Hand-over after the visit to a builder of mobile machine-tending cells. He buys the arm and stand ready to run, adds his own gripper and sells the cell to small workshops, which roll it from machine to machine. He needs a six-axis collaborative arm on a mobile pedestal, about 3,000 a year, in the middle of the market: price matters, but not above all else.

What the arm must do:
- Carry 5 kg at 850 mm reach, with each joint turning ±360° at up to 180°/s.
- Repeat within ±0.05 mm, and sense contact forces up to 50 N at the tool.
- Pick and place for two shifts. It never holds a full load stretched out for long.
- Work from 0 to 50 °C, the arm to IP54. The stand sees only stray splashes.

What the stand must do:
- Weigh at most 120 kg with the arm, so that one person can push it.
- Stay within 1.1 x 1.2 m of floor, whichever way its wheels point.
- Offer a work surface of at least 450 x 400 mm, 900 to 1,100 mm high, for 100 N of parts.
- Not begin to tip in any stop, or under a push of 120 N at its top with the arm stretched.
- Carry all controls, spare cable, the hand-held teaching unit and his gripper's interface box (120 x 73 x 26 mm).

Fixed interfaces: tool face to ISO 9409-1-50-4-M6. The arm must also fit his existing tables, with four M8 on a 132 mm circle and two 8 mm pins 128 mm apart. Supply is one 230 V socket.

Safety: stop functions to ISO 13849-1, category 3, PL d. The arm must hold its load when power fails. A fitter with hand tools must be able to change a joint on site.

We have a robot builder's usual shop and suppliers: sheet metal, electronics, machining, plastics, forging, foundries, extrusion, rubber, grinding and drive components.

# The design

**What 5 kg at 850 mm asks of each joint**

The shoulder is the worst case. The payload asks 5 × 9.81 × 0.85 = 42 N m. The links beyond the shoulder, about 14 kg with their centre 0.45 m out, add 62 N m, which makes 104 N m.

| Joint | Holding torque | Joint: rated / average / peak | Motor rating × 101, before gear losses | Brake slips at |
|---|---|---|---|---|
| Base | none; tilts its bearing by 104 N m, rated 258 | 67 / 106 / 150 N m | 141 N m | 131 N m |
| Shoulder | 104 N m | same | same | same |
| Elbow | about 41 N m | same | same | same |
| Wrist 1 | about 8.6 N m, of which payload 49 N × 0.141 m = 6.9 | 7.8 / 11 / 28 N m | 42 N m | 30 N m |
| Wrists 2, 3 | less | same | same | same |

The stretched shoulder is above its gear's rating and just under the permitted average. Pick-and-place duty allows that if its mean stays below that average; parking stretched under load would not.

**Two sizes of joint, set side by side**

Two drive modules, 116 and 76 mm across, serve all six joints. Links of 425 and 392.2 mm lie beside the joints, so they can swing past each other. Straight out, the last axis stands 425 + 392.2 + 99.7 = 917 mm from the shoulder.

| Choice | Taken | Rejected | What settles it |
|---|---|---|---|
| Link layout | links beside the joints | a link between fork cheeks | the root of the fork stops the link short of a full turn |
| Reducer | strain wave, 101:1 | planetary with 3 arc minutes of play | 3' at 850 mm is 0.74 mm, against ±0.05 |
| Large seams | toothed flange and clamp, 114 mm | ring of axial M5 screws | the heads must clear the 116 mm barrel: 116 + 2 × 8.5 = 133 mm |
| Floor plate | 15 mm steel, 58 kg | the same in aluminium, 20 kg | 223 N m of tipping reserve against 111, where a push takes 132 |

**Inside a module**

From the output inward come flange, seal, gear with crossed-roller bearing, front plate, frameless motor, brake, encoders and board. At 180°/s the motor turns at 30 × 101 = 3,030 rpm. A 22-bit ring reads the output, one step being 0.0013 mm at 850 mm.

A cable tube runs through the hollow shaft, with a 16 mm bore in large joints and 8 mm in wrists. It turns with the output, so the wires never touch the fast shaft.

**A brake that slips**

A spring drops a pin between the arms of a star when current fails. A rigid catch would stop the rotor dead and load the gear, so the star slips between two keyed plates: 2 × 0.35 × 110 N × 16.9 mm = 1.3 N m, or 131 N m at the joint. That is a quarter more than the stretched arm needs.

Linings wear and can get greasy. At each start the controls therefore drive every motor against its closed brake, until motor and arm together load it with 1.15 N m (wrists 0.15). That is 116 N m at a large joint, 12% above the 104 it must hold, and 15 N m at a wrist. If a brake slips sooner, the arm doesn't start work. The gear's drag takes up part of the motor's torque, most of all when cold; it has to be measured and added.

**Keeping the stand from tipping**

The nearest tipping edge lies 332 mm from the column's axis, or 302 mm when the castors trail inward. With the stand's centre on the column's axis, 110.5 kg × 9.81 × 0.302 = 327 N m. The stretched arm uses 104 and leaves 223 N m. A push of 120 N at 1.1 m takes 132. Parts of 100 N on the work surface's rear corner, 194 mm outside the edge, take 19 more.

With the arm raised, a stop also pushes sideways at shoulder height, 1.26 m up. The safety controller therefore holds the shoulder drive to 60 N m above the holding torque, and base and shoulder to 60°/s while the arm is on this stand.

The hardest stop, on the brakes alone, sets how far out the castors stand. With a tipping edge at 244 mm it would ask up to 1.08 times what the stand bears (estimate). At 302 mm it asks at most 1.08 × 244 / 302 = 0.87; the parts on the corner add 19 / 327 = 0.06.

**Pieces, materials and processes**

| Pieces | Material | Process | What it asks of the shape |
|---|---|---|---|
| Joint housings, elbow bend | A356 | gravity die casting round sand cores, then boring | lid lugs overhang the room below, so no steel core would draw; 1.5 mm stock on machined faces |
| Foot, tube ends, arm plate | 6061-T6 | turning, milling | round forms |
| Arm tubes | 6061-T6 | sawn, turned | bored seats for bonded, pinned ends |
| Output flanges, clamps, sensor spider | 7075-T6 | turning, milling | both clamp halves come from one ring |
| Rotor shafts | 42CrMo4 | turning, grinding | seats ground in one holding |
| Brake stars; clutch plates | C45; spring steel | stamping | flat |
| Cooling plates | A380 | die casting | draft, cored holes |
| Lids; tray corners | PC-ABS; ABS | injection moulding | draft, even walls |
| Bands, form rings | NBR | rubber moulding | moulded under size, stretched on |
| Lid gaskets | foam | die cutting | flat ring |
| Column, tray rails | 6063-T6 | extrusion, sawn | slots take brackets, tray and cable store |
| Floor plate; cable store | S235 | laser cutting; posts welded | flat |
| Cabinet, stand brackets | DC01 | laser cutting, bending; lugs stamped | 1.5 mm cabinet sheet |
| Tray panel | MDF | routing | recessed 1.5 mm |

The large housing's port neck needs A356 solution treated and aged, which has to be ordered outside. The upper tube, 84 x 3 mm, sees 150 N m / 12,700 mm³ = 12 MPa at its bored seats, so strength doesn't set its wall.

Gears, motors, bearings, seals, solenoids, code rings, castors, pendant and the cabinet's units are bought.

**Tool end**

Three spokes of 4 x 5 mm join the tool flange to its sleeve, and strain gauges on them measure the force. A small board behind reads them and serves an M8 tool socket. A bought manual tool changer is screwed to the ISO face; its 0.14 kg counts as payload.

**Supply, stops and wires**

A 600 W supply makes 48 V for the arm's 570 W. The controls take about 50 W more, so the arm's short peaks ask 620 W, above the supply's rating. Either the computer must hold the arm to 550 W, or the supply must be larger. Power and one data pair run from board to board inside the arm, held on both sides of each joint; slack between the ties takes up the twist. Fuses of 4 A and 1 A protect wrists and tool.

Two contactors in series cut the drives. On mains failure a buffer feeds a ramped stop, and the brakes close at rest.

**Assembly, and changing a joint**

Each module is built and wired on the bench. The stand goes up from the floor plate, with the cabinet before the arm; then the joints follow from the foot outward, then lids and tray. To change a joint, the fitter takes off lids and bands, cuts the ties, unplugs the bus and opens the seams. Plugs at a hollow shaft must come off their contacts before the wires can pass the tube. Large seams have two M5 screws, wrist seams eleven radial M3. A wider tooth and a pin let a clamped seam close one way only.

**Check against the brief**

| Target | Verdict |
|---|---|
| 5 kg at 850 mm | the stretched load is within the peak, 104 of 150 N m. Not shown: the mean over the buyer's cycle, accelerations included, against 106, and the gears' life in two shifts; both have to be worked out. At wrist 1 the load's centre may stand about 50 mm beyond the tool face: (11 - 8.6) N m / 49 N |
| ±360° | met by the drives; the user's program must keep the links clear of each other and the stand. Gripper leads tied outside the arm don't allow full turns; can the buyer's gripper run from the tool socket, whose wires lie inside? |
| 180°/s | not shown at elbow and wrists until the motors' data sheets confirm 3,030 rpm under load at 48 V; **missed** at base and shoulder on this stand (60°/s). Full speed needs a bolted-down arm. Will 60°/s do for the buyer, or should the stand be anchored to the floor at each machine? |
| ±0.05 mm; 50 N sensing | to be tested; with a full load the gauges must read its 49 N as well |
| IP54 arm, splashed stand | the arm is sealed and the cabinet's vents have filters, to be tested; **missed** at the power strip on the cabinet, whose outlets are open. It needs a splash-proof cover that closes over its plugs too; the adapter's warmth under it has to be tested. Both cords now rise from their plugs, and need a way out downward, so that no water follows them in |
| 50 °C | cabinet about 9 K warmer, 59 °C against units for 60; to be tested. For the sealed arm, the heat of motors and boards at 50 °C and the gears' drag at 0 °C have to be worked out |
| 120 kg | to be weighed: about 115 kg with every piece added up (estimate), as the floor plate's arms narrow toward the castors; the tipping sums use a lower 105.5 kg, to be safe |
| 1.1 x 1.2 m | met: 1.08 x 1.16 m, castors swung out |
| Work surface | met: 548 x 485 mm at 1,014 mm; 100 N on a rear corner puts about 320 N on the nearer tray arm, some 105 MPa at its front screw hole, where 6061-T6 yields at 240 |
| Push of 120 N | met by calculation: with parts on the tray's corner, 132 + 19 = 151 of 223 N m |
| No tipping in any stop | not shown yet: with castors inward, the hardest stop on brakes alone asks at most 0.87 of what the stand bears, but 0.93 with parts on the tray's corner. That rests on an estimate, so this stop must be worked out with the tray loaded, then tested |
| Holds its load without power | met by calculation: 131 against 104 N m, as long as the linings' friction stays above 0.28. The brake test at each start keeps the arm from working if a large joint slips below 116 N m, a friction of 0.31; the gears' drag, which can hide a weak brake, has to be measured |
| Tool face, table pattern | met; the tool changer comes off the tool face with four M6 screws. For a table without a hole, an elbow gland must come in the box; it isn't in the model yet |
| Things to carry | met: cabinet on the floor plate, cable store and interface box on the column, pendant under the tray |
| One 230 V socket | **missed** as drawn: one lead feeds everything, but its end is open, and it is only about 1.3 m long. It must come with an earthed plug moulded on, and longer; the buyer must say how long |
| Category 3, PL d | laid out for it; to be validated |
| Joint change on site | met, with a contact extractor among the hand tools |
| Price | not costed; pieces and tooling must be priced for 3,000 a year before release |

The shoulder's wire loop also bends tightly at the ends of travel, and needs a life test.

The model below has neither the strip's cover nor the longer supply lead with its plug, nor the elbow gland. These three, the choice between a 550 W limit and a larger supply, the open sums above and the gears' drag in the brake check hold up its release; speed and gripper leads wait for the buyer's answer.

design.py (build123d, millimetres) builds the pieces and their assembly, and ends with product, the parts list, where each made piece names the folder of its shop programs. Its other words: bodies: what moves as one, the first standing still; joins: how the copies of a body hold; joints: a tree, each at 0 in the pose drawn; stops: copies that meet at the end of a range; couples: gears, screws, belts and cables; cables: drawn only; order: each copy with the way it comes from, and how far; show: about six seconds of the product at work; bends: pressed aside as the other moves; carries: the load of its use; yearly: how many are made in a year; spec: the ratings, loads, sizes and flows of such a product; drives: what moves each axis; tools: tool points with their payload; harnesses: wires and cables with their ends, holds and runs, cut to length; tolerances: datums, sizes and fits that matter, by piece. Part 1 of 5:

FILE: design.py
"""Six-axis collaborative arm, 5 kg and 850 mm, on a mobile pedestal with tray, cable store and control cabinet."""
import math
from functools import cache
from types import SimpleNamespace as Sizes

from build123d import *


# ---------------------------------------------------------------- axes
MOUNT_Z = 1100  # the arm's mounting face above the floor
SHOULDER_Z, UPPER_ARM, FOREARM = 162.5, 425, 392.2
FOREARM_SIDE, WRIST_SIDE, WRIST_RUN, TOOL_RUN = 7, 133.3, 99.7, 99.6
POSE = Sizes(base=1, shoulder=12, elbow=54, wrist_1=220, wrist_2=-88, wrist_3=180)
RATIO, TRAVEL, SPEED, PAYLOAD = 101, 360, 180, 5  # a gear sold as 100 to 1 gives 101 when its ring is the output

# ---------------------------------------------------------------- seams
FLANK = math.tan(math.radians(30))  # teeth and clamp flanks
COUPLING = Sizes(band=12, grip=1.15, tip_r=46, neck_r=43.5, tip=2, root=1.5, pass_r=38.5, ring_r=41, teeth=18, tooth_h=1.6, tooth_w=6, key_w=8, air=0.2)
KEY_PIN = Sizes(d=2.5, length=8, out=3.5, r=40.8, angle=10, notch=3)  # turned any other way, a clamped seam stands too far open for its clamp
CLAMP = Sizes(r=57, bore_r=44.4, groove_r=46.8, width=10.6, slit=3, screw_x=50.5, seat_y=10.5, pocket=8.8, thread=12, foam_w=3, foam_t=1.2)  # both halves are cut from one ring
WRIST_SEAM = Sizes(band=8, grip=0.75, land_r=36.2, collar_r=34.5, seat_r=34.2, bore_r=31.5, pass_r=28.5, screw=3, screws=8, at=4.3, sunk=(0, 135, 225), o_ring=61)
BEND_SEAM = Sizes(band=10, grip=0.75, land_r=47, collar_r=44.5, seat_r=44.1, bore_r=40, pass_r=37, screw=4, screws=12, at=5.2, sunk=(), o_ring=78)  # screwed under its band
SEAM_STEP, SEAM_LAND, SUNK_D = 0.5, 0.8, 5.5
SEAM_SEAL = Sizes(cord=1, deep=0.8, w=1.4, lead=0.3)  # an O-ring at each spigot's tip, squeezed by a fifth; thread lock seals the screws before it
FORM_RING = Sizes(air=0.2, play=0.45, taper=0.7, grip=0.7)  # fills a collar up to its land, as a seat for tape and band
BAND_T, WEAR_T, BAND_AIR = 1.2, 0.8, 0.3

# ---------------------------------------------------------------- joints
# A joint's z runs from the housing's output end to the lid; its side port looks along +x.
LARGE = Sizes(
    name="Large", r=58, wall=3.5, port_z=63.5, port=62.3, seam=COUPLING, rim=35, slope=26, blend=3.5,
    lugs={45: 16, 135: 35, 225: 35, 315: 16},  # angle: length of the lid screw
    crown=64.5, crown_slope=8, crown_r=34, lid_pads=(),
    gear_r=55, gear_z=5, spline_r=42.5, spline_w=10, teeth_r=32, race_r=44.5, race_z=15, race_w=21, brim=3, front_t=4,  # size 25 gear
    screw=4, screws=12, gear_pcd=102, gear_screw=35, output_pcd=74, output_screw=25, shoulder_t=7,
    floor_z=-1, recess_r=41, seal_r=45, seal_z=2, seal_w=6, hub_r=25, lip_seal=(29, 38, 4), register_over=(0.002, 0.027),
    stator_r=42.5, gap_r=31.5, stack=13, winding=5.5, stack_rim=2.2, rotor_r=25.5, lead_r=36.5, lead_d=7,
    bearing=(30, 42, 7), tube_bearing=(20, 27, 4), cam_r=14, shaft_bore_r=12, tube_bore_r=8, preload=(0.45, 6),
    star_r=31, star_root_r=23, star_arm=7, pin_r=29.5, clutch_r=18.5, clutch_pack=0.9, clutch_flat=0.6,
    solenoid=Sizes(d=14, length=22, nose=10, pitch=1, pin=6, core=8, ohms=48), motor_ring_r=19, motor_track_r=17, output_ring_r=18, output_track_r=16,
    post_r=37, post_d=8, post_rise=2, plate_r=43, rib=6, gate=7, bundle=7, board_r=44, board_flat=42, pad=(16, 15), pad_r=28.5,
    bus=["+48V", "+48V", "GND", "GND", "BUS_A", "BUS_B"], fuse=4, plugs=("VH", "VH", "VH", "PH"),
    sockets=[(22.5, 20.5, 0), (10.5, -28, 0), (-28.5, 19.5, 0), (-26, -25, 0)])  # side port, hollow shaft, motor, brake: x, y, turn
SMALL = Sizes(
    name="Wrist", r=38, wall=3, port_z=47, port=44.7, seam=WRIST_SEAM, rim=25, slope=23, blend=4,
    lugs={60: 25, 180: 35, 300: 25},
    crown=60, crown_slope=1.5, crown_r=18, lid_pads=(150,),
    gear_r=35, gear_z=2, spline_r=25, spline_w=6, teeth_r=18.2, race_r=27, race_z=9, race_w=13.5, brim=2.5, front_t=3,  # size 14 gear
    screw=3, screws=8, gear_pcd=64, gear_screw=25, output_pcd=44, output_screw=16, shoulder_t=6,
    floor_z=-2, recess_r=25.5, seal_r=28, seal_z=1, seal_w=4, hub_r=16, lip_seal=(19, 27, 4), register_over=(0.001, 0.023),
    stator_r=25, gap_r=17.5, stack=14, winding=4, stack_rim=1.6, rotor_r=13, lead_r=21.8, lead_d=4,
    bearing=(20, 27, 4), tube_bearing=(12, 18, 4), cam_r=9, shaft_bore_r=7.5, tube_bore_r=4, preload=(0.3, 4),
    star_r=19, star_root_r=15, star_arm=5, pin_r=18, clutch_r=11.5, clutch_pack=0.6, clutch_flat=0.3,
    solenoid=Sizes(d=8, length=20, nose=6, pitch=0.5, pin=4, core=5, ohms=96), motor_ring_r=12.5, motor_track_r=11, output_ring_r=13, output_track_r=11,
    post_r=22.6, post_d=6, post_rise=0, plate_r=24.8, rib=0, gate=4, bundle=4, board_r=33.5, board_flat=27, pad=(9, 12), pad_r=18.5,
    bus=["+48V", "GND", "BUS_A", "BUS_B"], fuse=1, plugs=("Nano-Fit", "Nano-Fit", "XH", "PH"),
    sockets=[(15, 15, 270), (21.5, -0.5, 180), (-18, 17, 0), (3, -27, 0)])
LIP, WEB_T, SPRING_T, STAR_T, STAR_ARMS, PLATE_T, PAD_T, BOARD_T = 1.5, 5, 1, 2, 4, 2.5, 3, 1.6
REGISTER, SKIRT, RING_LAND = 0.25, 2, 2  # the step that centres the front plate; the bearing's rim round the circular spline; metal beyond a retaining ring's face
# The brake star has a lining on each face, and is pinched between two plates that flats key to the shaft. At a friction of 0.35 it slips at 1.3 N m (wrists 0.3).
# That is 131 N m at a large joint: a quarter more than the stretched arm with its payload asks, and less than the pedestal bears in a stop.
CLUTCH = Sizes(washer=0.5, plate=0.5, lining=0.5, spring=2, play=0.05, ring=0.6, ring_w=1.6, groove=0.7, groove_deep=0.4)
ENCODER = Sizes(motor_t=4, motor_gap=2, output_t=2, output_gap=2.6, hub=5, hub_wall=3.5, screw=3)  # reflecting code rings; the gaps are to the board
SPRING_PRESS = 0.15  # springs are drawn this far into what they press
for j in (LARGE, SMALL):  # the stack along the axis
    j.brim_z = j.race_z + j.race_w
    j.front_z = j.brim_z + j.brim
    j.shoulder_z = j.front_z + j.front_t
    j.stack_z = j.shoulder_z + j.winding + 1.5
    j.web_z = j.stack_z + j.stack + j.winding + 1
    j.web_top = j.web_z + WEB_T
    j.spring_z = j.web_z + j.bearing[2]
    j.boss_top = j.spring_z + SPRING_T + LIP
    j.clutch_z = j.spring_z + CLUTCH.washer + CLUTCH.spring
    j.star_z = j.clutch_z + CLUTCH.plate + CLUTCH.lining
    j.clip_z = j.star_z + STAR_T + CLUTCH.lining + CLUTCH.plate
    j.bearing_z = j.shoulder_z - j.bearing[2]
    j.input_seal_z = j.bearing_z - RING_LAND - 0.5
    j.grooves_z = (j.bearing_z - CLUTCH.groove / 2, j.clip_z + CLUTCH.ring - CLUTCH.groove / 2)
    j.post_z = j.web_top + j.post_rise
    j.plate_z = j.clip_z + 1.5
    j.board_z = j.plate_z + PLATE_T + PAD_T
    j.shaft_top = j.board_z - ENCODER.motor_gap
    j.output_ring_z = j.board_z + BOARD_T + ENCODER.output_gap
    j.tube_top = j.output_ring_z + ENCODER.output_t + ENCODER.hub
    j.lug_r = j.r - 7.5
LONG_PORT = WRIST_SIDE - FOREARM_SIDE - SMALL.port_z - WRIST_SEAM.band
POST_ANGLES, LEAD_ANGLE, PAD_ANGLE, BRAKE_ANGLE = (85, 205, 325), 110, 180, 245
CAM_FLAT = 0.6
SOLENOID = Sizes(boss=1, tip=0.5, stroke=3)  # the nose guides the pin down to the underside of this boss
POST_SEAT = Sizes(deep=1.5, wall=2, play=0.12)  # machined seats in the web set the cooling plate's height and take the brake's blow
BUSH = Sizes(wall=0.5, length=3, flange=1)  # at each mouth of a cable tube
TUBE_FLOAT = Sizes(end=0.5, play=0.025)  # a cable tube slides in its rear bearing, which takes no thrust; the play is on the diameter
EAR = Sizes(gap=0.5, w=6, h=8, hole=3, hole_z=5)  # on the cooling plate, for the tie of the side port's wires
BRACKET = Sizes(t=1, w=6.5, toe=3.5, riser=5.5, air=1, tab=8, tie=4.5)  # holds the wires on the axis, over the cable tube
LUG_D, LUG_SUNK, LUG_T, LUG_SPOT, LID_GRIP = 10.4, 2.5, 6, 6, 5
LID_WALL, LID_BEAD, LID_BEAD_H, GASKET_T, GASKET_FREE = 2.2, 1.1, 4, 1.1, 1.5  # the foam gasket is squeezed by a quarter
LID_PAD = Sizes(w=14, top_w=12, h=19, t=0.5)  # rises from the bead on a wrist lid's tall side
PORT_UNDER, CAST_STOCK = 0.6, 1.5
SLIP, GLUE, TIGHT, EDGE = 0.02, 0.04, 0.005, 0.4  # on the radius; lead-in chamfer
DOWEL_PLAY = 0.03  # on the diameter

# ---------------------------------------------------------------- links
FOOT = Sizes(r=74.5, skirt=18, height=SHOULDER_Z - LARGE.port_z - COUPLING.band, pcd=132, hole=8.5, pocket_r=7.5, pocket_angle=35,
             hollow_r=55, deck_z=32, deck_t=5, pin_x=64, pin=8, pin_deep=10, pin_slot=10, notch_w=12, notch_h=14, socket=20, earth=(0, 30))
# The lead's gland ends above the mounting face. On a bench without a hole, an elbow gland leads it out through the notch.
FOOT_GLAND = Sizes(thread=FOOT.socket, length=7, flats=24, h=24, cable=10)
UPPER = Sizes(r=42, wall=3, collar=4, flare=22, plug=25)
UPPER.length = UPPER_ARM - 2 * (LARGE.port + COUPLING.band + UPPER.flare)
BEND = Sizes(r=48, run=64, drop=LARGE.port - FOREARM_SIDE, waist=6, wall=3.5, end_wall=4.5)
FORE = Sizes(r=37.5, wall=3, collar=4, flare=18, plug=22, rim=2)
FORE.length = FOREARM - BEND.run - BEND_SEAM.band - FORE.flare - FORE.rim - WRIST_SEAM.band - SMALL.port
BOND = Sizes(bored=0.5, pin=4, pin_length=6, pin_slot=5)  # each plug is bonded in a bored seat; its shoulder sets its depth, and a cross pin in a slot of the tube its angle
# Tool face to ISO 9409-1-50-4-M6. The tool's z runs from the sleeve's shoulder toward the wrist.
TOOL = Sizes(r=37.5, face=-(TOOL_RUN - SMALL.port_z - WRIST_SEAM.band), spigot_r=31.5, spigot=6.5, plate_t=12, thread=8.5, pcd=50, recess_r=15.75, recess=6, pin=6,
             socket_z=-11, socket=8, flat_x=35.5, flat_w=14)
SPIDER = Sizes(z=-27, t=5, r=WRIST_SEAM.pass_r - 2 * SLIP, pin=3, pin_r=8.5, pin_deep=4, ring_r=20, hub_r=12, spoke=4, pcd=48.5, hub_pcd=16, window_r=1.6,
               spokes=(0, 120, 240), gauge_r=16, gauge=(7, 3.8, 0.3), standoff=5, board_r=27.5, board_flat=22, slot=(9.5, 3.6),
               socket_x=7, bus_socket=(-6, -6), gauge_sockets=[(15.5, 11), (-18, 8.5), (-18, -8.5)], tie_x=-14, tie_y=3.2)
TOOL_PINS = ["AI0", "AI1", "DI1", "DI0", "+24V", "DO1", "DO0", "GND"]
TIE = Sizes(w=4.8, t=1.3, lead=5, upper=(60, 260), fore=(35, 268), pair=(-99, -75, 1156))
CHANGER = Sizes(r=36.5, t=16, seat=9, lug=10, pin_deep=4.2, rivets=(165, 225), rivet=(8, 2), rivet_z=-5)

CLEAR = {3: 3.4, 4: 4.5, 5: 5.5, 6: 6.6, 8: 9, 10: 11, 12: 13.5}
CAP_HEAD = {3: 5.5, 4: 7, 5: 8.5, 6: 10, 8: 13, 12: 18}
BUTTON_HEAD = {3: (5.7, 1.65), 4: (7.6, 2.2), 5: (9.5, 2.75), 6: (10.5, 3.3), 8: (14, 4.4)}
CAP_KEY, BUTTON_KEY = {3: 2.5, 4: 3, 5: 4, 6: 5, 8: 6, 12: 10}, {3: 2, 4: 2.5, 5: 3, 6: 4, 8: 5}
UP, DOWN, CUT = (Align.CENTER, Align.CENTER, Align.MIN), (Align.CENTER, Align.CENTER, Align.MAX), Mode.SUBTRACT

# ---------------------------------------------------------------- pedestal
CASTOR = Sizes(d=75, w=25, h=100, trail=30, head=44, cup=5, t=2.5, king=12, stem=10, stem_l=15, long_stem=25, hub=29, axle=8, reach=122)
FLOOR = Sizes(t=15, half=[(60, -475), (190, -310), (260, -310), (448, -85), (399, 0), (305, 0), (138, 270), (214, 367), (82, 595)],
              castors=[(0, -440), (415, -80), (-415, -80), (146, 440), (-146, 440)], swivels=(-95, -118, -62, 150, 30),  # even when they trail inward, every tipping edge lies over 300 from the column's axis
              cable_holes=[(0, 0), (105, -28)], cable_hole=30, stud=(-110, 10))  # the foot's plug passes these holes
DECK_Z = CASTOR.h + FLOOR.t
ARM_PLATE = Sizes(t=15, bore=36)
COLUMN = Sizes(w=90, pitch=45, core=10.2, thread=26, length=MOUNT_Z - ARM_PLATE.t - DECK_Z,
               void=[(42, 10.5), (35, 10.5), (31, 14), (19, 14), (14, 19), (14, 31), (10.5, 35), (10.5, 42)], corner_void=7.5)
SLOT_8 = Sizes(lip=4.5, half=[(4.1, -1), (4.1, 4.5), (9, 4.5), (9, 8.7), (5.5, 12.2)], thread=8, length=22, w=13.5, b=6.4, edge=4, neck=7.8, rib=1.2, end=8)
SLOT_5 = Sizes(lip=1.8, half=[(2.6, -1), (2.6, 1.8), (5.5, 1.8), (5.5, 3.3), (2.5, 6.3)], thread=5, length=11.5, w=8, b=3.7, edge=2.4, neck=4.8, rib=0.8, end=4)
# The gripper's interface box and its bracket lie on their backs, with the upper edge on y = 0.
INTERFACE = Sizes(w=120, h=73, t=26, edge=2, cap=4, plug=(-40, 15), barrel=(5.5, 9.5), tool=(8, 6),
                  channel=(18, 5), screw=(52, -14), thread=6, lead_x=-51)
HEAD = Sizes(t=1.5, drop=1, tab=20, tab_x=21, play=0.3,
             band=28, web=66, screw_y=-45)  # behind the box
ADAPTER = Sizes(size=(44, 34, 22), foot=1.5, at=115)
TRAY = Sizes(half=315, front=COLUMN.w / 2, back=570, z=1005, inset=16, rail=(20, 40), core=4.2, thread=12, panel_t=10, panel_rim=16, holes=6, hole_pitch=40)
TRAY.cross = 2 * (TRAY.half - TRAY.inset) - TRAY.rail[0]
TRAY.side = TRAY.back - TRAY.front - 2 * TRAY.inset + TRAY.rail[0]
TRAY.rail_y = (TRAY.front + TRAY.inset, TRAY.back - TRAY.inset)
CORNER = Sizes(w=75, up=17, down=33, pad=24, wall=2.5, holes=(18, 38, 58), draft=1, shut_off=3)
# A tray arm's sizes are y, and z from the underside of the rails.
TRAY_ARM = Sizes(t=10, deep=(45, 20), screws=[(22.5, 32), (22.5, -28)], lever=(-22.5, -15))
TRAY_ARM.outline = [(-42, -TRAY_ARM.deep[0], -8), (110, -TRAY_ARM.deep[0]), (530, -TRAY_ARM.deep[1]), (564, -TRAY_ARM.deep[1], -3), (564, 0), (45, 0, -5), (45, 50, -8), (0, 50, -8), (-42, 8, -8)]
REEL = Sizes(w=400, h=230, z=805, t=3, gap=60, post=16, posts=[(85, 62), (129, 44), (147, 0), (129, -44), (85, -62)], screw_z=102, eye=(202, 10), stud=(-58, -80))
# The cabinet's origin is the middle of its lower rear edge.
CABINET = Sizes(w=460, h=340, deep=190, t=1.5, lip=20, side_lip=28, gap=4, seal=(8, 6), door=26, inset=3, x=-10, y=-50, feet=70, vent=(140, 160), vent_at=(-95, 235), handle=(126, 52), handle_y=-98,
                peg_x=101, peg_z=233, lock=(-192, 165), hinge=(218, -206), hinge_z=(60, 280), socket=(203, -58), inlet=(-112, -75),
                pendant=(78, 112), ports=[(115, 312), (145, 312), (175, 312)],  # sockets in the back: pendant; interface box, the user's network, safeguard
                supply=(-133, 215), fuse=(110, 70), studs=[(-55, 30), (-195, 30), (190, 125), (-115, 30), (160, 30)], outer_studs=[(-48, 320), (-100, 40)], door_stud=(90, 170))  # x and z
CABINET.leaf = (CABINET.w - 2 * CABINET.inset, CABINET.h - 2 * CABINET.inset)
HANGER = Sizes(w=30, h=40, t=2, out=16, x=205)  # lugs on the cabinet's back
HINGE = Sizes(leaf=35, r=5, pin=6, pin_h=16.5, eye=13, groove=(5, 0.8), clip=(11, 0.7))  # a ring on each pin keeps the door from being lifted off
# Top hat rail to IEC 60715, 35 x 7.5. Its units: width, height and depth, and their places along it.
RAIL = Sizes(z=215, ends=(-68, 214), w=35, base=27, h=7.5, t=1, screws=(-50, 195), back=3, pitch=5)
RAIL_UNITS = {"Rail end stop": ((6, 45, 32), (-64, 209.5)), "Buffer module": ((64, 124, 102), (-28,)), "Logic supply": ((32, 100, 90), (22,)), "Control computer": ((22.5, 96, 110), (53,)),
              "Safety controller": ((45, 100, 115), (89,)), "Contactor": ((45, 77, 86), (136, 183))}
CHOPPER = Sizes(size=(180, 100, 30), holes=(160, 80), at=(30, -125))  # on the cabinet's floor
STOP_GLAND = Sizes(thread=16, length=7, flats=20, h=22, cable=6.7, at=(89, -45))
STATION = Sizes(size=(68, 68, 53), y=450, screw=22, thread=6, neck=22, head=40, rise=39)  # beside the tray, button up, inside the floor plate's width
SHELF = Sizes(t=3, low=12, high=TRAY.rail[0] / 2 + TRAY.panel_t, middle=40, screw_y=22, hole=22)  # the station's bracket, from the side rail's upper slot
SHELF.path = [(SHELF.t / 2, -SHELF.low), (SHELF.t / 2, SHELF.high - SHELF.t / 2), (SHELF.middle + STATION.size[0] / 2, SHELF.high - SHELF.t / 2)]
# The pendant's origin lies on its back, between its keyholes. It is stowed under the tray; at work it is held, or hung on the door's pegs.
PENDANT = Sizes(w=300, h=231, t=50, top=32, brow=(150, 14), lip=11.5, lift=16, play=0.2, screen=(246, 154, 1), screen_y=-104, edge=1.2, stop=(0, 4), reset=(-55, 0),
                grip=(120, -110), switch=(22, 60, 5), gland=(16, 30), cable=8, at=(351, -13))
PORT = Sizes(thread=16, behind=7, flange=3, out=11, d=15, mouth=12, deep=9, plug=36, lead=4.5)  # M12 panel socket to IEC 61076-2-101
FAN = Sizes(frame=119, deep=32, throat=114, hub=46, guard=(29, 36, 43, 50), tie=(-140, -62))  # behind the low grille
INLINE = Sizes(z=235, plug=58, grip=25, clip_z=275, clip_w=16)  # the coupling of the foot's lead, behind the cabinet
LOCK = Sizes(d=22, flats=20, play=0.3)
INLET = Sizes(flange=(31, 36, 3), cutout=(27.5, 32), behind=24, mouth_y=5, tab=8, tabs={"L": (-7, 3), "N": (7, 3), "PE": (0, 7)})  # IEC 60320 C14 with fuse drawer
SUPPLY = Sizes(size=(225, 124, 41), holes=(150, 50), thread=4, step=17, pitch=9.5, first=-54, terminal_z=28, barrier=36, cover=(26, 1.5))
FUSE_BLOCK = Sizes(size=(56, 16, 20), holes=30)
STUD = Sizes(d=4, length=10, flange=1, flange_d=9, lug=1)
TIE_MOUNT = Sizes(w=12.5, base=1.2, h=3.5, bridge=3, slot=(4, 1.3),
                  places={"48 V to fuse": (-5, 70, 0), "48 V to buffer": (-55, 95, 45), "48 V to chopper": (172, 88, -110)})  # x and z on the cabinet's back, and the wire's slant
HANDLE_SEAL = Sizes(d=16, t=2, fitted=1.7)
SKID = Sizes(w=42, t=3, nut_hole=8.7, x=155, screws=(-125, -75), threads=(-157, -38))
SKID.path = [(-145, CABINET.feet - 1.5), (-187, CABINET.feet - 1.5), (-230, 1.5), (-12, 1.5), (-12, CABINET.feet - 1.5), (-50, CABINET.feet - 1.5)]
STRIP = Sizes(size=(320, 36, 48), at=(30, -51), angle=-9, plug=75, switch=(28, 14, 14), switch_in=10, screws=(138, 154),
              insert_x=90, thread=12,  # two blind M6 inserts in its base take screws through the cabinet's roof
              collar=8, proud=1.2, lead=0.4, hole=8.6, slot=9.6)  # their collars locate it in a hole and a slot
BUSHING = Sizes(hole=14, flats=12.6, play=0.1, barb=0.5, head=(17, 15, 7.2), tail=10.8, cord=8, wall=3, room=(18, 28))  # it clamps the supply lead in the strip's left end cap


# ================================================================ features that many pieces share
def polar(r, angle, z=0):
    return (r * math.cos(math.radians(angle)), r * math.sin(math.radians(angle)), z)


def circle_of(pcd, count, z=0, start=0):
    return [polar(pcd / 2, start + 360 * k / count, z) for k in range(count)]


def radial(r, angle, z):
    """A place on a round face, with its z pointing outward."""
    return Rot(0, 0, angle) * Pos(r, 0, z) * Rot(0, 90, 0)


def outline(points, plane=Plane.XZ):
    """A closed sketch. A third number chamfers that corner; a negative one rounds it."""
    with BuildSketch(plane) as sketch:
        Polygon(*[p[:2] for p in points], align=None)
        for x, y, size in (p for p in points if len(p) == 3):
            corner = sketch.vertices().sort_by_distance((x, y, 0))[0]
            if size > 0:
                chamfer(corner, size)
            else:
                fillet(corner, -size)
    return sketch.sketch


def turned(points):
    with BuildPart() as piece:
        revolve(outline(points), Axis.Z)
    return piece.part


def ring(bore_r, r, z0, z1):
    return turned([(bore_r, z0), (r, z0), (r, z1), (bore_r, z1)])


def holes(places, d, depth):
    """Holes that go down from each place."""
    with Locations(*places):
        Cylinder(d / 2, depth, align=DOWN, mode=CUT)


def coupling_neck(way):
    """Neck and 30 degree flank of a clamped flange, outward from its shoulder."""
    c = COUPLING
    tip = c.band / 2 - c.tip
    return [(c.neck_r, 0, -c.root), (c.neck_r, way * (tip - (c.tip_r - c.neck_r) * FLANK), -c.root), (c.tip_r, way * tip)]


GROOVED_FACE = (COUPLING.band + COUPLING.tooth_h) / 2
RIDGE_TIP, RIDGE_ROOT = COUPLING.air - GROOVED_FACE, COUPLING.air + COUPLING.tooth_h - GROOVED_FACE


def face_teeth(middle, low, high):
    """The ring of V teeth between two levels, narrow end down; the first is the wider key."""
    c = COUPLING
    with BuildPart() as teeth:
        for k in range(c.teeth):
            narrow, wide = ((c.tooth_w if k else c.key_w) / 2 + (z - middle) / FLANK for z in (low, high))
            plane = Plane.YZ.rotated((0, 0, 360 * k / c.teeth)).offset(c.pass_r - 2)
            extrude(outline([(-narrow, low), (narrow, low), (wide, high), (-wide, high)], plane), c.tip_r - c.pass_r + 3, dir=plane.z_dir)
    return teeth.part


@cache
def coupling_grooves():
    return face_teeth(COUPLING.band / 2, GROOVED_FACE - COUPLING.tooth_h, GROOVED_FACE + 0.1)


@cache
def coupling_ridges():
    with BuildPart() as ridges:
        add(face_teeth(-COUPLING.band / 2, RIDGE_TIP, RIDGE_ROOT))
        add(ring(COUPLING.ring_r, COUPLING.tip_r, RIDGE_TIP - 1, RIDGE_ROOT + 1), mode=Mode.INTERSECT)
    return ridges.part


def key_pin(z):
    return polar(KEY_PIN.r, KEY_PIN.angle, z)


def cut_grooved_face(frame):
    with Locations(frame):
        add(coupling_grooves(), mode=CUT)
    holes([frame * Pos(key_pin(GROOVED_FACE))], KEY_PIN.d - 0.02, KEY_PIN.length - KEY_PIN.out)


def add_ridged_face():
    add(coupling_ridges())
    holes([key_pin(RIDGE_ROOT + KEY_PIN.out)], KEY_PIN.notch, KEY_PIN.out + COUPLING.tooth_h)


def port_profile(s):
    """The receiving half of a seam, from its shoulder round to its bore: a grooved flange or a collar."""
    if s is COUPLING:
        return [*coupling_neck(1), (s.tip_r, GROOVED_FACE), (s.pass_r, GROOVED_FACE)]
    end = s.band - SEAM_STEP
    return [(s.land_r, 0), (s.land_r, SEAM_LAND), (s.collar_r, SEAM_LAND), (s.collar_r, end), (s.bore_r, end, EDGE), (s.bore_r, SEAM_STEP), (s.pass_r, SEAM_STEP)]


def seam_angles(s):
    return [360 * (k + 0.5) / s.screws for k in range(s.screws)]


def collar_holes(s, frame=Location()):
    seats = [frame * radial(s.seat_r, a, s.at) for a in seam_angles(s)]
    holes(seats, CLEAR[s.screw], s.seat_r - s.bore_r + 1)
    with Locations(*[frame * radial(s.seat_r, a, SEAM_LAND) for a in seam_angles(s)]):  # flats under the heads
        Box(s.band, 15, 1, align=(Align.MAX, Align.CENTER, Align.MIN), mode=CUT)
    for a in s.sunk:
        with Locations(frame * radial(s.collar_r, a, s.at)):
            Cylinder(CLEAR[s.screw] / 2, 4, align=DOWN, mode=CUT)
            Cone(0.5, SUNK_D / 2, SUNK_D / 2 - 0.5, align=DOWN, mode=CUT)


def spigot_profile(s):
    """The entering half of a screwed seam, from its shoulder to its tip with the rebate for the O-ring."""
    o, r, tip = SEAM_SEAL, s.bore_r - SLIP, SEAM_STEP - s.band
    return [(r, 0), (r, tip + o.w, o.lead), (s.bore_r - o.deep, tip + o.w), (s.bore_r - o.deep, tip, o.lead)]


def spigot_threads(s):
    return [radial(s.bore_r, a, s.at - s.band) for a in (*seam_angles(s), *s.sunk)]


def port_stock(s):
    """The cast stub from which a port's flange or collar is turned: radius and length."""
    return (s.tip_r + 1, GROOVED_FACE + CAST_STOCK) if s is COUPLING else (s.land_r + 0.6, s.band - SEAM_STEP + CAST_STOCK)


def machine_port(s, frame, deep):
    r, length = port_stock(s)
    with Locations(frame):
        add(turned([(r + 3, 0), *port_profile(s), (s.pass_r, -deep), (0, -deep), (0, length + 1), (r + 3, length + 1)]), mode=CUT)
    if s is COUPLING:
        cut_grooved_face(frame)
    else:
        collar_holes(s, frame)


# ================================================================ housings and lids
def port_frame(j, port=None):
    return Pos(port or j.port, 0, j.port_z) * Rot(0, 90, 0)


def slanted(z, slope):
    return Plane(Pos(0, 0, z) * Rot(0, -slope, 0))


def slanted_round(r, z, slope):
    """Where a sloping plane cuts a round of radius r."""
    with BuildSketch(slanted(z, slope)) as sketch:
        Ellipse(r / math.cos(math.radians(slope)), r)
    return sketch.sketch


def lug_seats(j):
    return [polar(j.lug_r, a, round(j.port_z + j.rim + polar(j.lug_r, a)[0] * math.tan(math.radians(j.slope)) - LUG_SUNK, 1)) for a in j.lugs]


def gear_places(j, z):
    return circle_of(j.gear_pcd, j.screws, z, 180 / j.screws)


def post_places(j, z):
    return [polar(j.post_r, a, z) for a in POST_ANGLES]


def housing_bore(j):
    """Seats of gear, front plate, stator and rear bearing, from the output end inward."""
    seat, top, relief = j.bearing[1] / 2, j.stack_z + j.stack, j.stator_r - j.stack_rim / 2
    return [(j.gear_r, 0, EDGE), (j.gear_r, j.front_z + 0.2), (j.gear_r - REGISTER, j.front_z + 0.7), (j.gear_r - REGISTER, j.shoulder_z),
            (j.stator_r + GLUE, j.shoulder_z, EDGE), (j.stator_r + GLUE, top), (relief, top), (relief, j.web_z),
            (seat, j.web_z, EDGE), (seat, j.spring_z + SPRING_T), (seat - LIP, j.spring_z + SPRING_T), (seat - LIP, j.boss_top + 0.5)]


def housing_skin(j, port):
    """The outside as cast: barrel, side port, blend, and the slanted rim."""
    with BuildPart() as skin:
        with Locations((0, 0, -CAST_STOCK)):
            Cylinder(j.r, 2.6 * j.port_z, align=UP, rotation=(0, 0, 180))
        with Locations(port_frame(j, port)):
            Cylinder(j.r - PORT_UNDER, port, align=DOWN)
        fillet(skin.edges().filter_by(GeomType.BSPLINE), j.blend)
        with Locations(port_frame(j, port)):
            Cylinder(*port_stock(j.seam), align=UP)
        split(bisect_by=slanted(j.port_z + j.rim + CAST_STOCK, j.slope), keep=Keep.BOTTOM)
    return skin.part


def housing_core(j, port, prints=10):
    """The sand core: the room under the lid and in the port, round the motor's pot, and the gear's bore with its stock."""
    s, deck, sleeve, boss = CAST_STOCK - 0.5, j.shoulder_z + j.shoulder_t, j.stator_r + j.wall, j.bearing[1] / 2 + j.wall
    seat = j.bearing[1] / 2 - LIP - s
    with BuildPart() as core:
        with Locations(port_frame(j, port - j.wall)):
            Cylinder(j.r - PORT_UNDER - j.wall, port - j.wall, align=DOWN)
        if port - j.wall - j.r < 5:  # no sand in the narrow gap between barrel and port flange
            Box(2 * port, 2 * math.sqrt((j.r - 0.5) ** 2 - (port - j.wall - 6) ** 2), deck, align=UP, mode=CUT)
        with Locations(port_frame(j, port + j.seam.band + prints)):
            Cylinder(j.seam.pass_r - s, port, align=DOWN)
        Cylinder(j.r - j.wall, j.port_z + j.rim + j.r / 2 + prints, align=UP, rotation=(0, 0, 180))
        add(turned([(0, -1), (j.r - 0.5, -1), (j.r - 0.5, deck), (sleeve, deck, -1.5), (sleeve, j.web_top, -2), (boss, j.web_top), (boss, j.boss_top), (0, j.boss_top)]), rotation=(0, 0, 180), mode=CUT)
        with Locations(*[(x, y, z - LUG_T) for x, y, z in lug_seats(j)]):
            Cylinder(LUG_D / 2, 2 * j.r, align=UP, mode=CUT)
        holes(post_places(j, j.post_z + POST_SEAT.deep), j.post_d + 2 * POST_SEAT.wall, j.post_rise + WEB_T)  # pads for the cooling plate's posts
        add(turned([(0, -prints), (j.gear_r - s, -prints), (j.gear_r - s, j.shoulder_z - s, -2), (j.stator_r - 2 * s, j.shoulder_z - s), (j.stator_r - 2 * s, j.web_z - s, -2),
                    (seat, j.web_z - s), (seat, j.boss_top + 2), (0, j.boss_top + 2)]))
    return core.part


def make_housing(j, port):
    with BuildPart() as housing:
        add(housing_skin(j, port))
        add(housing_core(j, port), mode=CUT)
        bore = housing_bore(j)
        add(turned([(0, -3), (j.r + 1, -3), (j.r + 1, 0), *bore, (0, bore[-1][1])]), mode=CUT)
        split(bisect_by=slanted(j.port_z + j.rim, j.slope), keep=Keep.BOTTOM)
        machine_port(j.seam, port_frame(j, port), j.wall + 0.5)
        holes(gear_places(j, j.shoulder_z + j.shoulder_t + 0.5), j.screw, j.shoulder_t + 1)
        holes(post_places(j, j.post_z + POST_SEAT.deep), j.post_d, POST_SEAT.deep)
        holes(post_places(j, j.post_z), 3, j.post_z - j.web_z)
        holes([polar(j.lead_r, LEAD_ANGLE, j.web_top)], j.lead_d + 0.6, WEB_T)
        holes([(x, y, z + 6) for x, y, z in lug_seats(j)], LUG_SPOT, 6)
        holes(lug_seats(j), 3, LUG_T)
    return housing.part


def make_large_housing():
    return make_housing(LARGE, LARGE.port)


def make_wrist_housing():
    return make_housing(SMALL, SMALL.port)


def make_long_wrist_housing():
    return make_housing(SMALL, LONG_PORT)


def lid_plane(j):
    return slanted(j.port_z + j.rim + GASKET_T, j.slope)


def lid_screw_seats(j):
    return [(x, y, z + length - LID_GRIP) for (x, y, z), length in zip(lug_seats(j), j.lugs.values())]


def dome(j, wall):
    """Sections that draw in, and level out, from the slanted rim to the crown."""
    flank = Edge.make_bezier((0, 0), (0.07, 0.85), (0.15, 1), (1, 1))  # shares of the way inward and upward
    foot, top = j.rim + GASKET_T + (-1 if wall else 1), j.crown - wall
    with BuildPart() as cap:
        for inward, up, _ in (flank.position_at(k / 12) for k in range(13)):
            lean = math.tan(math.radians(j.slope)) * (1 - up) + math.tan(math.radians(j.crown_slope)) * up
            add(slanted_round(j.r - wall - inward * (j.r - j.crown_r - wall / 2), j.port_z + foot + up * (top - foot), math.degrees(math.atan(lean))))
        loft()
    return cap.part


def lid_pad(j, angle):
    p, plane = LID_PAD, Plane.YZ.rotated((0, 0, angle))
    foot = j.port_z + j.rim + GASKET_T + polar(j.r, angle)[0] * math.tan(math.radians(j.slope))
    with BuildPart() as pad:
        extrude(outline([(-p.w / 2, foot - 2), (p.w / 2, foot - 2), (p.top_w / 2, foot + p.h, -2), (-p.top_w / 2, foot + p.h, -2)], plane), 2 * j.r, dir=plane.z_dir)
        with Locations(polar(p.t, angle)):
            add(dome(j, 0), mode=Mode.INTERSECT)
    return pad.part


def lid_skin(j):
    """The lid's outside: a bead round the rim, and the dome with its screw pockets."""
    base = j.port_z + j.rim + GASKET_T
    with BuildPart() as skin:
        add(dome(j, 0))
        for angle in j.lid_pads:
            add(lid_pad(j, angle))
        loft([slanted_round(j.r + out, base + up, j.slope) for out, up in ((LID_BEAD, 0), (LID_BEAD - 0.04, LID_BEAD_H - 1), (-1.5, LID_BEAD_H))], ruled=True)
        with Locations(*lid_screw_seats(j)):
            Cone(3.1, 3.8, 30, align=UP, mode=CUT)
    return skin.part


def lid_room(j):
    """The hollow under the dome, less the cups round the screw pockets."""
    with BuildPart() as room:
        add(dome(j, LID_WALL))
        for angle, (_, _, z) in zip(j.lugs, lid_screw_seats(j)):
            with BuildSketch(Plane(Rot(0, 0, angle) * Pos(j.lug_r + 5, 0, z - 2))):
                SlotCenterToCenter(10, 9.4)
            extrude(amount=30, taper=-1.3, mode=CUT)
    return room.part


def lid_posts(j):
    """Posts that reach down from the cups and seat in the housing's lugs."""
    with BuildPart() as posts:
        for seat, (_, _, top) in zip(lug_seats(j), lid_screw_seats(j)):
            with Locations(seat):
                Cone(2.8, 2.8 + 0.012 * (top - seat[2]), top - seat[2] - 1, align=UP)
    return posts.part


def lid_pins(j):
    with BuildPart() as pins:
        for seat, (_, _, top) in zip(lug_seats(j), lid_screw_seats(j)):
            with Locations(seat):
                Cone(1.6, 1.6 + 0.01 * (top - seat[2]), top - seat[2], align=UP)
    return pins.part


def make_lid(j):
    with BuildPart() as lid:
        add(lid_skin(j))
        add(lid_room(j), mode=CUT)
        add(lid_posts(j))
        add(lid_pins(j), mode=CUT)
    return lid.part


def make_lid_gasket(j):
    cos = math.cos(math.radians(j.slope))
    with BuildPart() as gasket:
        with BuildSketch():
            Ellipse((j.r + 0.5) / cos, j.r + 0.5)
            Ellipse((j.r - 2.5) / cos, j.r - 2.5, mode=CUT)
        extrude(amount=GASKET_FREE)
    return gasket.part


# ================================================================ made parts inside a joint
def output_flange_profile(j, face):
    top, seat = j.seal_z + j.seal_w + 0.6, j.tube_bearing[0] / 2 + GLUE
    if j.seam is COUPLING:
        outer = [(j.seal_r, j.seal_r - COUPLING.neck_r), *coupling_neck(-1), (COUPLING.tip_r, face)]
    else:
        outer = [(j.seal_r, 0), *spigot_profile(j.seam)]
    return [(seat, j.floor_z), (seat, j.gear_z, 0.3), (j.spline_r + SLIP, j.gear_z), (j.spline_r + SLIP, top, EDGE), (j.seal_r, top, 0.5), *outer, (j.recess_r, face), (j.recess_r, j.floor_z)]


def make_output_flange(j):
    with BuildPart() as flange:
        if j.seam is COUPLING:
            revolve(outline(output_flange_profile(j, RIDGE_ROOT)), Axis.Z)
            add_ridged_face()
        else:
            revolve(outline(output_flange_profile(j, SEAM_STEP - j.seam.band)), Axis.Z)
            holes(spigot_threads(j.seam), j.seam.screw, j.seam.bore_r - j.recess_r + 0.2)
        holes(circle_of(j.output_pcd, j.screws, j.gear_z), CLEAR[j.screw], j.gear_z - j.floor_z)
    return flange.part


def rotor_shaft_profile(j, stock=0):
    """It steps up from the wave generator's seat to the seal's track and on to the front bearing, which lies between a shoulder and a ring."""
    seat, track, cam = (r + stock for r in (j.bearing[0] / 2, j.lip_seal[0] / 2, j.cam_r - 2 * TIGHT))
    hub, pocket, step, root = j.rotor_r - SLIP, j.tube_bearing[1] / 2 + 3 * TIGHT, j.bearing[0] / 2 + 1, j.bearing[0] / 2 - CLUTCH.groove_deep
    low, cam_top, land, top = j.gear_z + 0.5, j.gear_z + j.spline_w + 0.5, j.bearing_z - RING_LAND, j.stack_z + j.stack
    front, rear = ([(r, z + side * CLUTCH.groove / 2) for r, side in ((seat, -1), (root, -1), (root, 1), (seat, 1))] for z in j.grooves_z)
    return [(j.shaft_bore_r, low), (cam, low, EDGE), (cam, cam_top), (track, cam_top, 0.25), (track, land), (seat, land, 0.25), *front, (seat, j.shoulder_z), (step, j.shoulder_z), (step, j.stack_z - 2),
            (j.rotor_r + 1.5, j.stack_z - 2), (j.rotor_r + 1.5, j.stack_z), (hub, j.stack_z), (hub, top, EDGE), (step, top), (step, j.web_z), (seat, j.web_z), *rear, (seat, j.shaft_top, 0.3),
            (pocket, j.shaft_top, 0.3), (pocket, j.shaft_top - j.tube_bearing[2]), (j.shaft_bore_r, j.shaft_top - j.tube_bearing[2])]


def make_rotor_shaft(j):
    with BuildPart() as shaft:
        revolve(outline(rotor_shaft_profile(j)), Axis.Z)
        with Locations((j.cam_r - CAM_FLAT, 0, j.gear_z)):  # drives the wave generator
            Box(2, 20, j.spline_w + 0.5, align=(Align.MIN, Align.CENTER, Align.MIN), mode=CUT)
        with Locations((0, 0, j.clutch_z - CLUTCH.plate)), PolarLocations(j.bearing[0] / 2 - j.clutch_flat, 2):  # drive the clutch plates
            Box(2, 20, 20, align=(Align.MIN, Align.CENTER, Align.MIN), mode=CUT)
    return shaft.part


def front_plate_profile(j):
    """The front bearing lies between its floor and a ring, and takes the wave generator's thrust both ways."""
    seat, seal, rim = j.bearing[1] / 2, j.lip_seal[1] / 2, j.gear_r - REGISTER + TIGHT
    low, top, root, far = j.input_seal_z - j.lip_seal[2] - 0.5, j.shoulder_z + RING_LAND, seat + CLUTCH.groove_deep, j.shoulder_z + CLUTCH.groove
    return [(seal, low, EDGE), (j.hub_r, low, EDGE), (j.hub_r, j.front_z), (rim, j.front_z), (rim, j.shoulder_z, EDGE), (j.hub_r, j.shoulder_z), (j.hub_r, top, EDGE), (seat, top, 0.3),
            (seat, far), (root, far), (root, j.shoulder_z), (seat, j.shoulder_z), (seat, j.bearing_z), (seat - 1.2, j.bearing_z), (seat - 1.2, j.bearing_z - 1),
            (seal - LIP, j.bearing_z - 1), (seal - LIP, j.input_seal_z), (seal, j.input_seal_z)]


def make_front_plate(j):
    with BuildPart() as plate:
        revolve(outline(front_plate_profile(j)), Axis.Z)
        holes(gear_places(j, j.shoulder_z), CLEAR[j.screw], j.front_t)
    return plate.part


def floating_seat(j):
    return (j.tube_bearing[0] - TUBE_FLOAT.play) / 2


def cable_tube_profile(j):
    seat, rear, step, mouth = j.tube_bearing[0] / 2, floating_seat(j), j.shaft_top - j.tube_bearing[2] - TUBE_FLOAT.end, j.tube_bore_r + BUSH.wall
    low, high = j.floor_z + BUSH.length + 0.3, j.tube_top - BUSH.length - 0.3
    return [(mouth, j.floor_z, 0.3), (seat, j.floor_z, 0.3), (seat, j.gear_z), (seat + 0.8, j.gear_z), (seat + 0.8, step), (rear, step), (rear, j.tube_top, 0.3), (mouth, j.tube_top, 0.3),
            (mouth, high), (j.tube_bore_r, high), (j.tube_bore_r, low), (mouth, low)]


def make_cable_tube(j):
    return turned(cable_tube_profile(j))


def star_outline(j):
    half, points = j.star_arm / 2, []
    arm = [(j.star_root_r, -half, -1.5), (j.star_r - 0.2, -half, -1), (j.star_r - 0.2, half, -1), (j.star_root_r, half, -1.5), (*polar(j.star_root_r + 1, 180 / STAR_ARMS)[:2], -j.star_root_r / 2)]
    for k in range(STAR_ARMS):
        cos, sin, _ = polar(1, 360 * k / STAR_ARMS)
        points += [(x * cos - y * sin, x * sin + y * cos, r) for x, y, r in arm]
    return points


def make_brake_star(j):
    with BuildPart() as star:
        extrude(outline(star_outline(j), Plane.XY), STAR_T, dir=(0, 0, 1))
        Hole(j.bearing[0] / 2 + 0.1)
    return star.part


def clutch_plate_bore(j):
    with BuildSketch() as bore:
        Circle(j.bearing[0] / 2 + CLUTCH.play)
        Rectangle(j.bearing[0] + 2 * (CLUTCH.play - j.clutch_flat), 2 * j.clutch_r, mode=Mode.INTERSECT)
    return bore.sketch


def make_clutch_plate(j):
    with BuildPart() as plate:
        Cylinder(j.clutch_r, CLUTCH.plate, align=UP)
        extrude(clutch_plate_bore(j), CLUTCH.plate, mode=CUT)
    return plate.part


def ear_x(j):
    return j.board_flat + EAR.gap + EAR.w / 2


def ear_hole(j):
    return Pos(ear_x(j), -(j.gate + 1) / 2, EAR.hole_z) * Rot(90, 0, 0)


def cooling_plate_casting(j):
    foot, leg, boss = j.post_d / 2 - POST_SEAT.play, j.plate_z - j.post_z, 0.75 * j.solenoid.nose
    with BuildPart() as plate:
        Cone(j.plate_r, j.plate_r - 0.15, PLATE_T, align=UP)
        for length, height in ((2 * EAR.w, PLATE_T), (EAR.w, EAR.h)):  # the gate is trimmed on the ear's end
            with BuildSketch(Pos(ear_x(j) + (EAR.w - length) / 2, 0)):
                Rectangle(length, j.gate + 1)
            extrude(amount=height, taper=1.5)
        with Locations(*post_places(j, 0)):
            Cone(foot + 0.2, foot, PLATE_T + PAD_T, align=UP)
            Cone(foot, foot + 0.2, leg, align=DOWN)
        with Locations(polar(j.pin_r, BRAKE_ANGLE)):
            Cone(boss - 0.1, boss, SOLENOID.boss, align=DOWN)
        if j.rib:  # from the brake to the post on either side of it
            section = [(j.post_r - 1.6, 0), (j.post_r - 1.4, -j.rib), (j.post_r + 1.4, -j.rib), (j.post_r + 1.6, 0)]
            revolve(outline(section, Plane.XZ.rotated((0, 0, POST_ANGLES[1]))), Axis.Z, POST_ANGLES[2] - POST_ANGLES[1])
        with Locations(*post_places(j, 0)):  # cored for the drill
            Cone(1.2, 1.5, PLATE_T + PAD_T, align=UP, mode=CUT)
            Cone(1.5, 1.2, leg, align=DOWN, mode=CUT)
        Cone(j.motor_ring_r + 0.8, j.motor_ring_r + 1.1, PLATE_T, align=UP, mode=CUT)
        with BuildSketch(Plane(Rot(0, 0, LEAD_ANGLE) * Pos(j.lead_r + 5, 0, 0))):  # notch for the motor's leads
            SlotCenterToCenter(10, j.lead_d + 1)
        extrude(amount=PLATE_T, taper=-6, mode=CUT)
    return plate.part

def make_cooling_plate(j):
    with BuildPart() as plate:
        add(cooling_plate_casting(j))
        holes(post_places(j, PLATE_T + PAD_T), 3.3, 20)
        holes([polar(j.pin_r, BRAKE_ANGLE, PLATE_T)], j.solenoid.nose, PLATE_T + SOLENOID.boss)
        holes([ear_hole(j)], EAR.hole, j.gate + 1)
    return plate.part


def bracket_path(j):
    """From under a board screw, up, inward over the encoder, and up beside the wires: radius, and height above the board."""
    b = BRACKET
    high, tab = j.tube_top + BUSH.flange + b.air + b.t / 2 - j.board_z - BOARD_T, (j.bundle + b.t) / 2
    return [(tab, high + b.tab), (tab, high), (j.post_r - b.riser, high), (j.post_r - b.riser, b.t / 2), (j.post_r + b.toe, b.t / 2)]


def make_cable_bracket(j):
    b, (tab, high) = BRACKET, bracket_path(j)[1]
    with BuildPart() as bracket:
        extrude(bent(bracket_path(j), b.t, Plane.XZ), b.w / 2, both=True)
        holes([(j.post_r, 0, b.t)], 3.2, b.t)
        holes([Pos(tab + b.t, side * (b.w + 1) / 2, high + b.tie) * Rot(0, 90, 0) for side in (-1, 1)], EAR.hole, 2 * b.t)  # notches keep the tie on
    return bracket.part


def make_joint_board(j):
    with BuildPart() as board:
        with BuildSketch():
            Circle(j.board_r)
            with Locations((j.board_flat + 10, 0)):  # the wires from the side port pass here
                Rectangle(20, 2 * j.r, mode=CUT)
            with Locations(*[polar(j.lug_r, a) for a in j.lugs]):
                Circle(LUG_D / 2 + 0.7, mode=CUT)
            Circle(j.tube_bearing[0] / 2 + 1, mode=CUT)
        extrude(amount=BOARD_T)
        holes(post_places(j, BOARD_T), 3.2, BOARD_T)
        holes([polar(j.pin_r, BRAKE_ANGLE, BOARD_T)], j.solenoid.d + 1, BOARD_T)
        holes([polar(j.lead_r, LEAD_ANGLE, BOARD_T)], j.lead_d + 1, BOARD_T)
    return board.part


# ================================================================ bought parts inside a joint
def make_circular_spline(j):
    with BuildPart() as spline:
        add(ring(j.teeth_r + 0.1, j.spline_r, j.gear_z, j.gear_z + j.spline_w))
        chamfer(spline.edges().filter_by(GeomType.CIRCLE), EDGE)
        holes(circle_of(j.output_pcd, j.screws, j.gear_z + j.spline_w), CLEAR[j.screw], j.spline_w)
    return spline.part


def make_flexspline(j):
    cup, low = j.teeth_r - 0.7, j.gear_z + 0.5
    with BuildPart() as hat:
        revolve(outline([(cup, low), (j.teeth_r, low), (j.teeth_r, j.front_z - 1.5), (j.race_r, j.front_z - 1.5), (j.race_r, j.brim_z), (j.gear_r - TIGHT, j.brim_z),
                         (j.gear_r - TIGHT, j.front_z), (j.race_r, j.front_z), (j.race_r, j.front_z - 0.8), (cup, j.front_z - 0.8)]), Axis.Z)
        holes(gear_places(j, j.front_z), CLEAR[j.screw], j.brim)
    return hat.part


def make_wave_generator(j):
    r, low, top = j.teeth_r - 0.8, j.gear_z + 0.5, j.gear_z + j.spline_w + 0.5
    with BuildPart() as cam:
        revolve(outline([(j.cam_r, low), (0.8 * r, low), (0.8 * r, low + 1), (r - 1.2, low + 1), (r - 1.2, low), (r, low), (r, top, 0.3), (j.cam_r, top)]), Axis.Z)
        with Locations((j.cam_r - CAM_FLAT + GLUE, 0, low)):
            Box(1, 10, j.spline_w - 0.5, align=(Align.MIN, Align.CENTER, Align.MIN))
    return cam.part


def raceway(j, shift):
    return [(j.race_r + shift, j.race_z + j.race_w * k / 4) if k != 2 else (j.race_r + shift + 2, j.race_z + j.race_w / 2) for k in (1, 2, 3)]


def make_main_bearing_outer(j):
    with BuildPart() as race:
        revolve(outline([(j.race_r + 0.05, j.race_z), *raceway(j, 0.05), (j.race_r + 0.05, j.brim_z), (j.gear_r - TIGHT, j.brim_z, 0.3), (j.gear_r - TIGHT, j.race_z)]), Axis.Z)
        holes(gear_places(j, j.brim_z), CLEAR[j.screw], j.race_w)
    return race.part


def make_main_bearing_inner(j):
    """Its ground recess centres the circular spline."""
    low, top, recess = j.gear_z + j.spline_w, j.brim_z - 1, j.spline_r + TIGHT
    with BuildPart() as race:
        revolve(outline([(recess, low), (recess, low - SKIRT, 0.2), (j.race_r, low - SKIRT), *raceway(j, 0), (j.race_r, top), (j.teeth_r + 0.8, top), (j.teeth_r + 0.8, low)]), Axis.Z)
        holes(circle_of(j.output_pcd, j.screws, low + 2.6 * j.screw), j.screw, 2.6 * j.screw)
    return race.part


def ball_track(r, width):
    return [(r, width / 2 - 0.7), (r + 0.7, width / 2), (r, width / 2 + 0.7)]


def make_bearing_inner(bore, d, width):
    land, seal = bore / 2 + 1.1, d / 2 - 1.65
    return turned([(bore / 2, 0, 0.3), (land, 0), (land, 0.3), (seal, 0.3), *ball_track(seal, width), (seal, width - 0.3), (land, width - 0.3), (land, width), (bore / 2, width, 0.3)])


def make_bearing_outer(bore, d, width):
    return turned([(d / 2 - 1.6, 0), (d / 2, 0, 0.3), (d / 2, width, 0.3), (d / 2 - 1.6, width), *ball_track(d / 2 - 1.6, width)[::-1]])


def make_lip_seal(bore, d, width):
    r, lip = d / 2, bore / 2
    return turned([(lip + 0.5, 0), (r, 0), (r, width, 0.3), (r - 1, width), (r - 1, 1.2), (lip + 1.2, 1.2), (lip + 1.2, width - 0.5), (lip + TIGHT, width - 0.5), (lip + TIGHT, width - 1.5)])


def make_stator(j):
    with BuildPart() as stack:
        add(ring(j.gap_r, j.stator_r, 0, j.stack))
        chamfer(stack.edges().filter_by(GeomType.CIRCLE), 0.3)
        with PolarLocations(j.gap_r, 18):
            Box(2.4, 1.5, j.stack, align=UP, mode=CUT)
    return stack.part


def make_end_winding(j, leads):
    with BuildPart() as winding:
        r = j.stator_r - j.stack_rim
        revolve(outline([(j.gap_r + 1.3, 0), (r, 0), (r, j.winding, -1.5), (j.gap_r + 1.3, j.winding, -1.5)]), Axis.Z)
        if leads:  # the sleeved leads rise through web and board
            with Locations(polar(j.lead_r, LEAD_ANGLE, 1)):
                Cylinder(j.lead_d / 2, j.output_ring_z - j.stack_z - j.stack - 1, align=UP)
    return winding.part


def make_rotor(j):
    with BuildPart() as rotor:
        revolve(outline([(j.rotor_r, 0, 0.3), (j.gap_r - 0.6, 0), (j.gap_r - 0.6, j.stack), (j.rotor_r, j.stack)]), Axis.Z)
    return rotor.part


def make_solenoid(s):
    pin, core, low, top = s.pin / 2 + 0.05, s.core / 2 + 0.05, -PLATE_T - SOLENOID.boss, s.length - 2
    return turned([(pin, low), (s.nose / 2, low), (s.nose / 2, 0), (s.d / 2, 0), (s.d / 2, s.length, 0.5), (0, s.length), (0, top), (core, top), (core, 2), (pin, 2)])


def make_brake_pin(s):
    tip, step = -PLATE_T - SOLENOID.boss - SOLENOID.tip, 2 + SOLENOID.stroke
    return turned([(0, tip), (s.pin / 2, tip, 0.3), (s.pin / 2, step), (s.core / 2, step), (s.core / 2, s.length - 2), (0, s.length - 2)])


def make_wave_spring(bore_r, r, t, waves, fitted, nested=False):
    """A single turn has a gap between its ends; nested turns lie on each other all round."""
    rise, steps = fitted + 2 * SPRING_PRESS - t, 8
    with BuildPart() as spring:
        for first, last in [(steps * k, steps * (k + 1)) for k in range(waves)] if nested else [(-1, steps * waves - 2)]:
            for k in range(first, last + 1):
                with BuildSketch(Plane.XZ.rotated((0, 0, 360 * k / steps / waves))):
                    with Locations((bore_r, rise * math.sin(math.pi * k / steps) ** 2 - SPRING_PRESS)):
                        Rectangle(r - bore_r, t, align=Align.MIN)
            loft()
    return spring.part


def make_retaining_ring(inner):
    with BuildPart() as clip:
        add(ring(inner, inner + CLUTCH.ring_w, 0, CLUTCH.ring))
        with Locations((inner, 0)):
            Box(4 * CLUTCH.ring_w, 2, CLUTCH.ring, align=UP, mode=CUT)
    return clip.part


def make_shaft_ring(j):
    return make_retaining_ring(j.bearing[0] / 2 - CLUTCH.groove_deep)


def make_bore_ring(j):
    return make_retaining_ring(j.bearing[1] / 2 + CLUTCH.groove_deep - CLUTCH.ring_w)


def make_cable_bush(j):
    b, bore, flange = BUSH, j.tube_bore_r, j.tube_bearing[0] / 2
    return turned([(bore, -b.length), (bore + b.wall, -b.length), (bore + b.wall, 0), (flange, 0), (flange, b.flange), (bore, b.flange, -1.5)])


def encoder_screw(j, out):
    return radial(j.tube_bearing[0] / 2 + out, PAD_ANGLE, ENCODER.output_t + ENCODER.hub / 2)
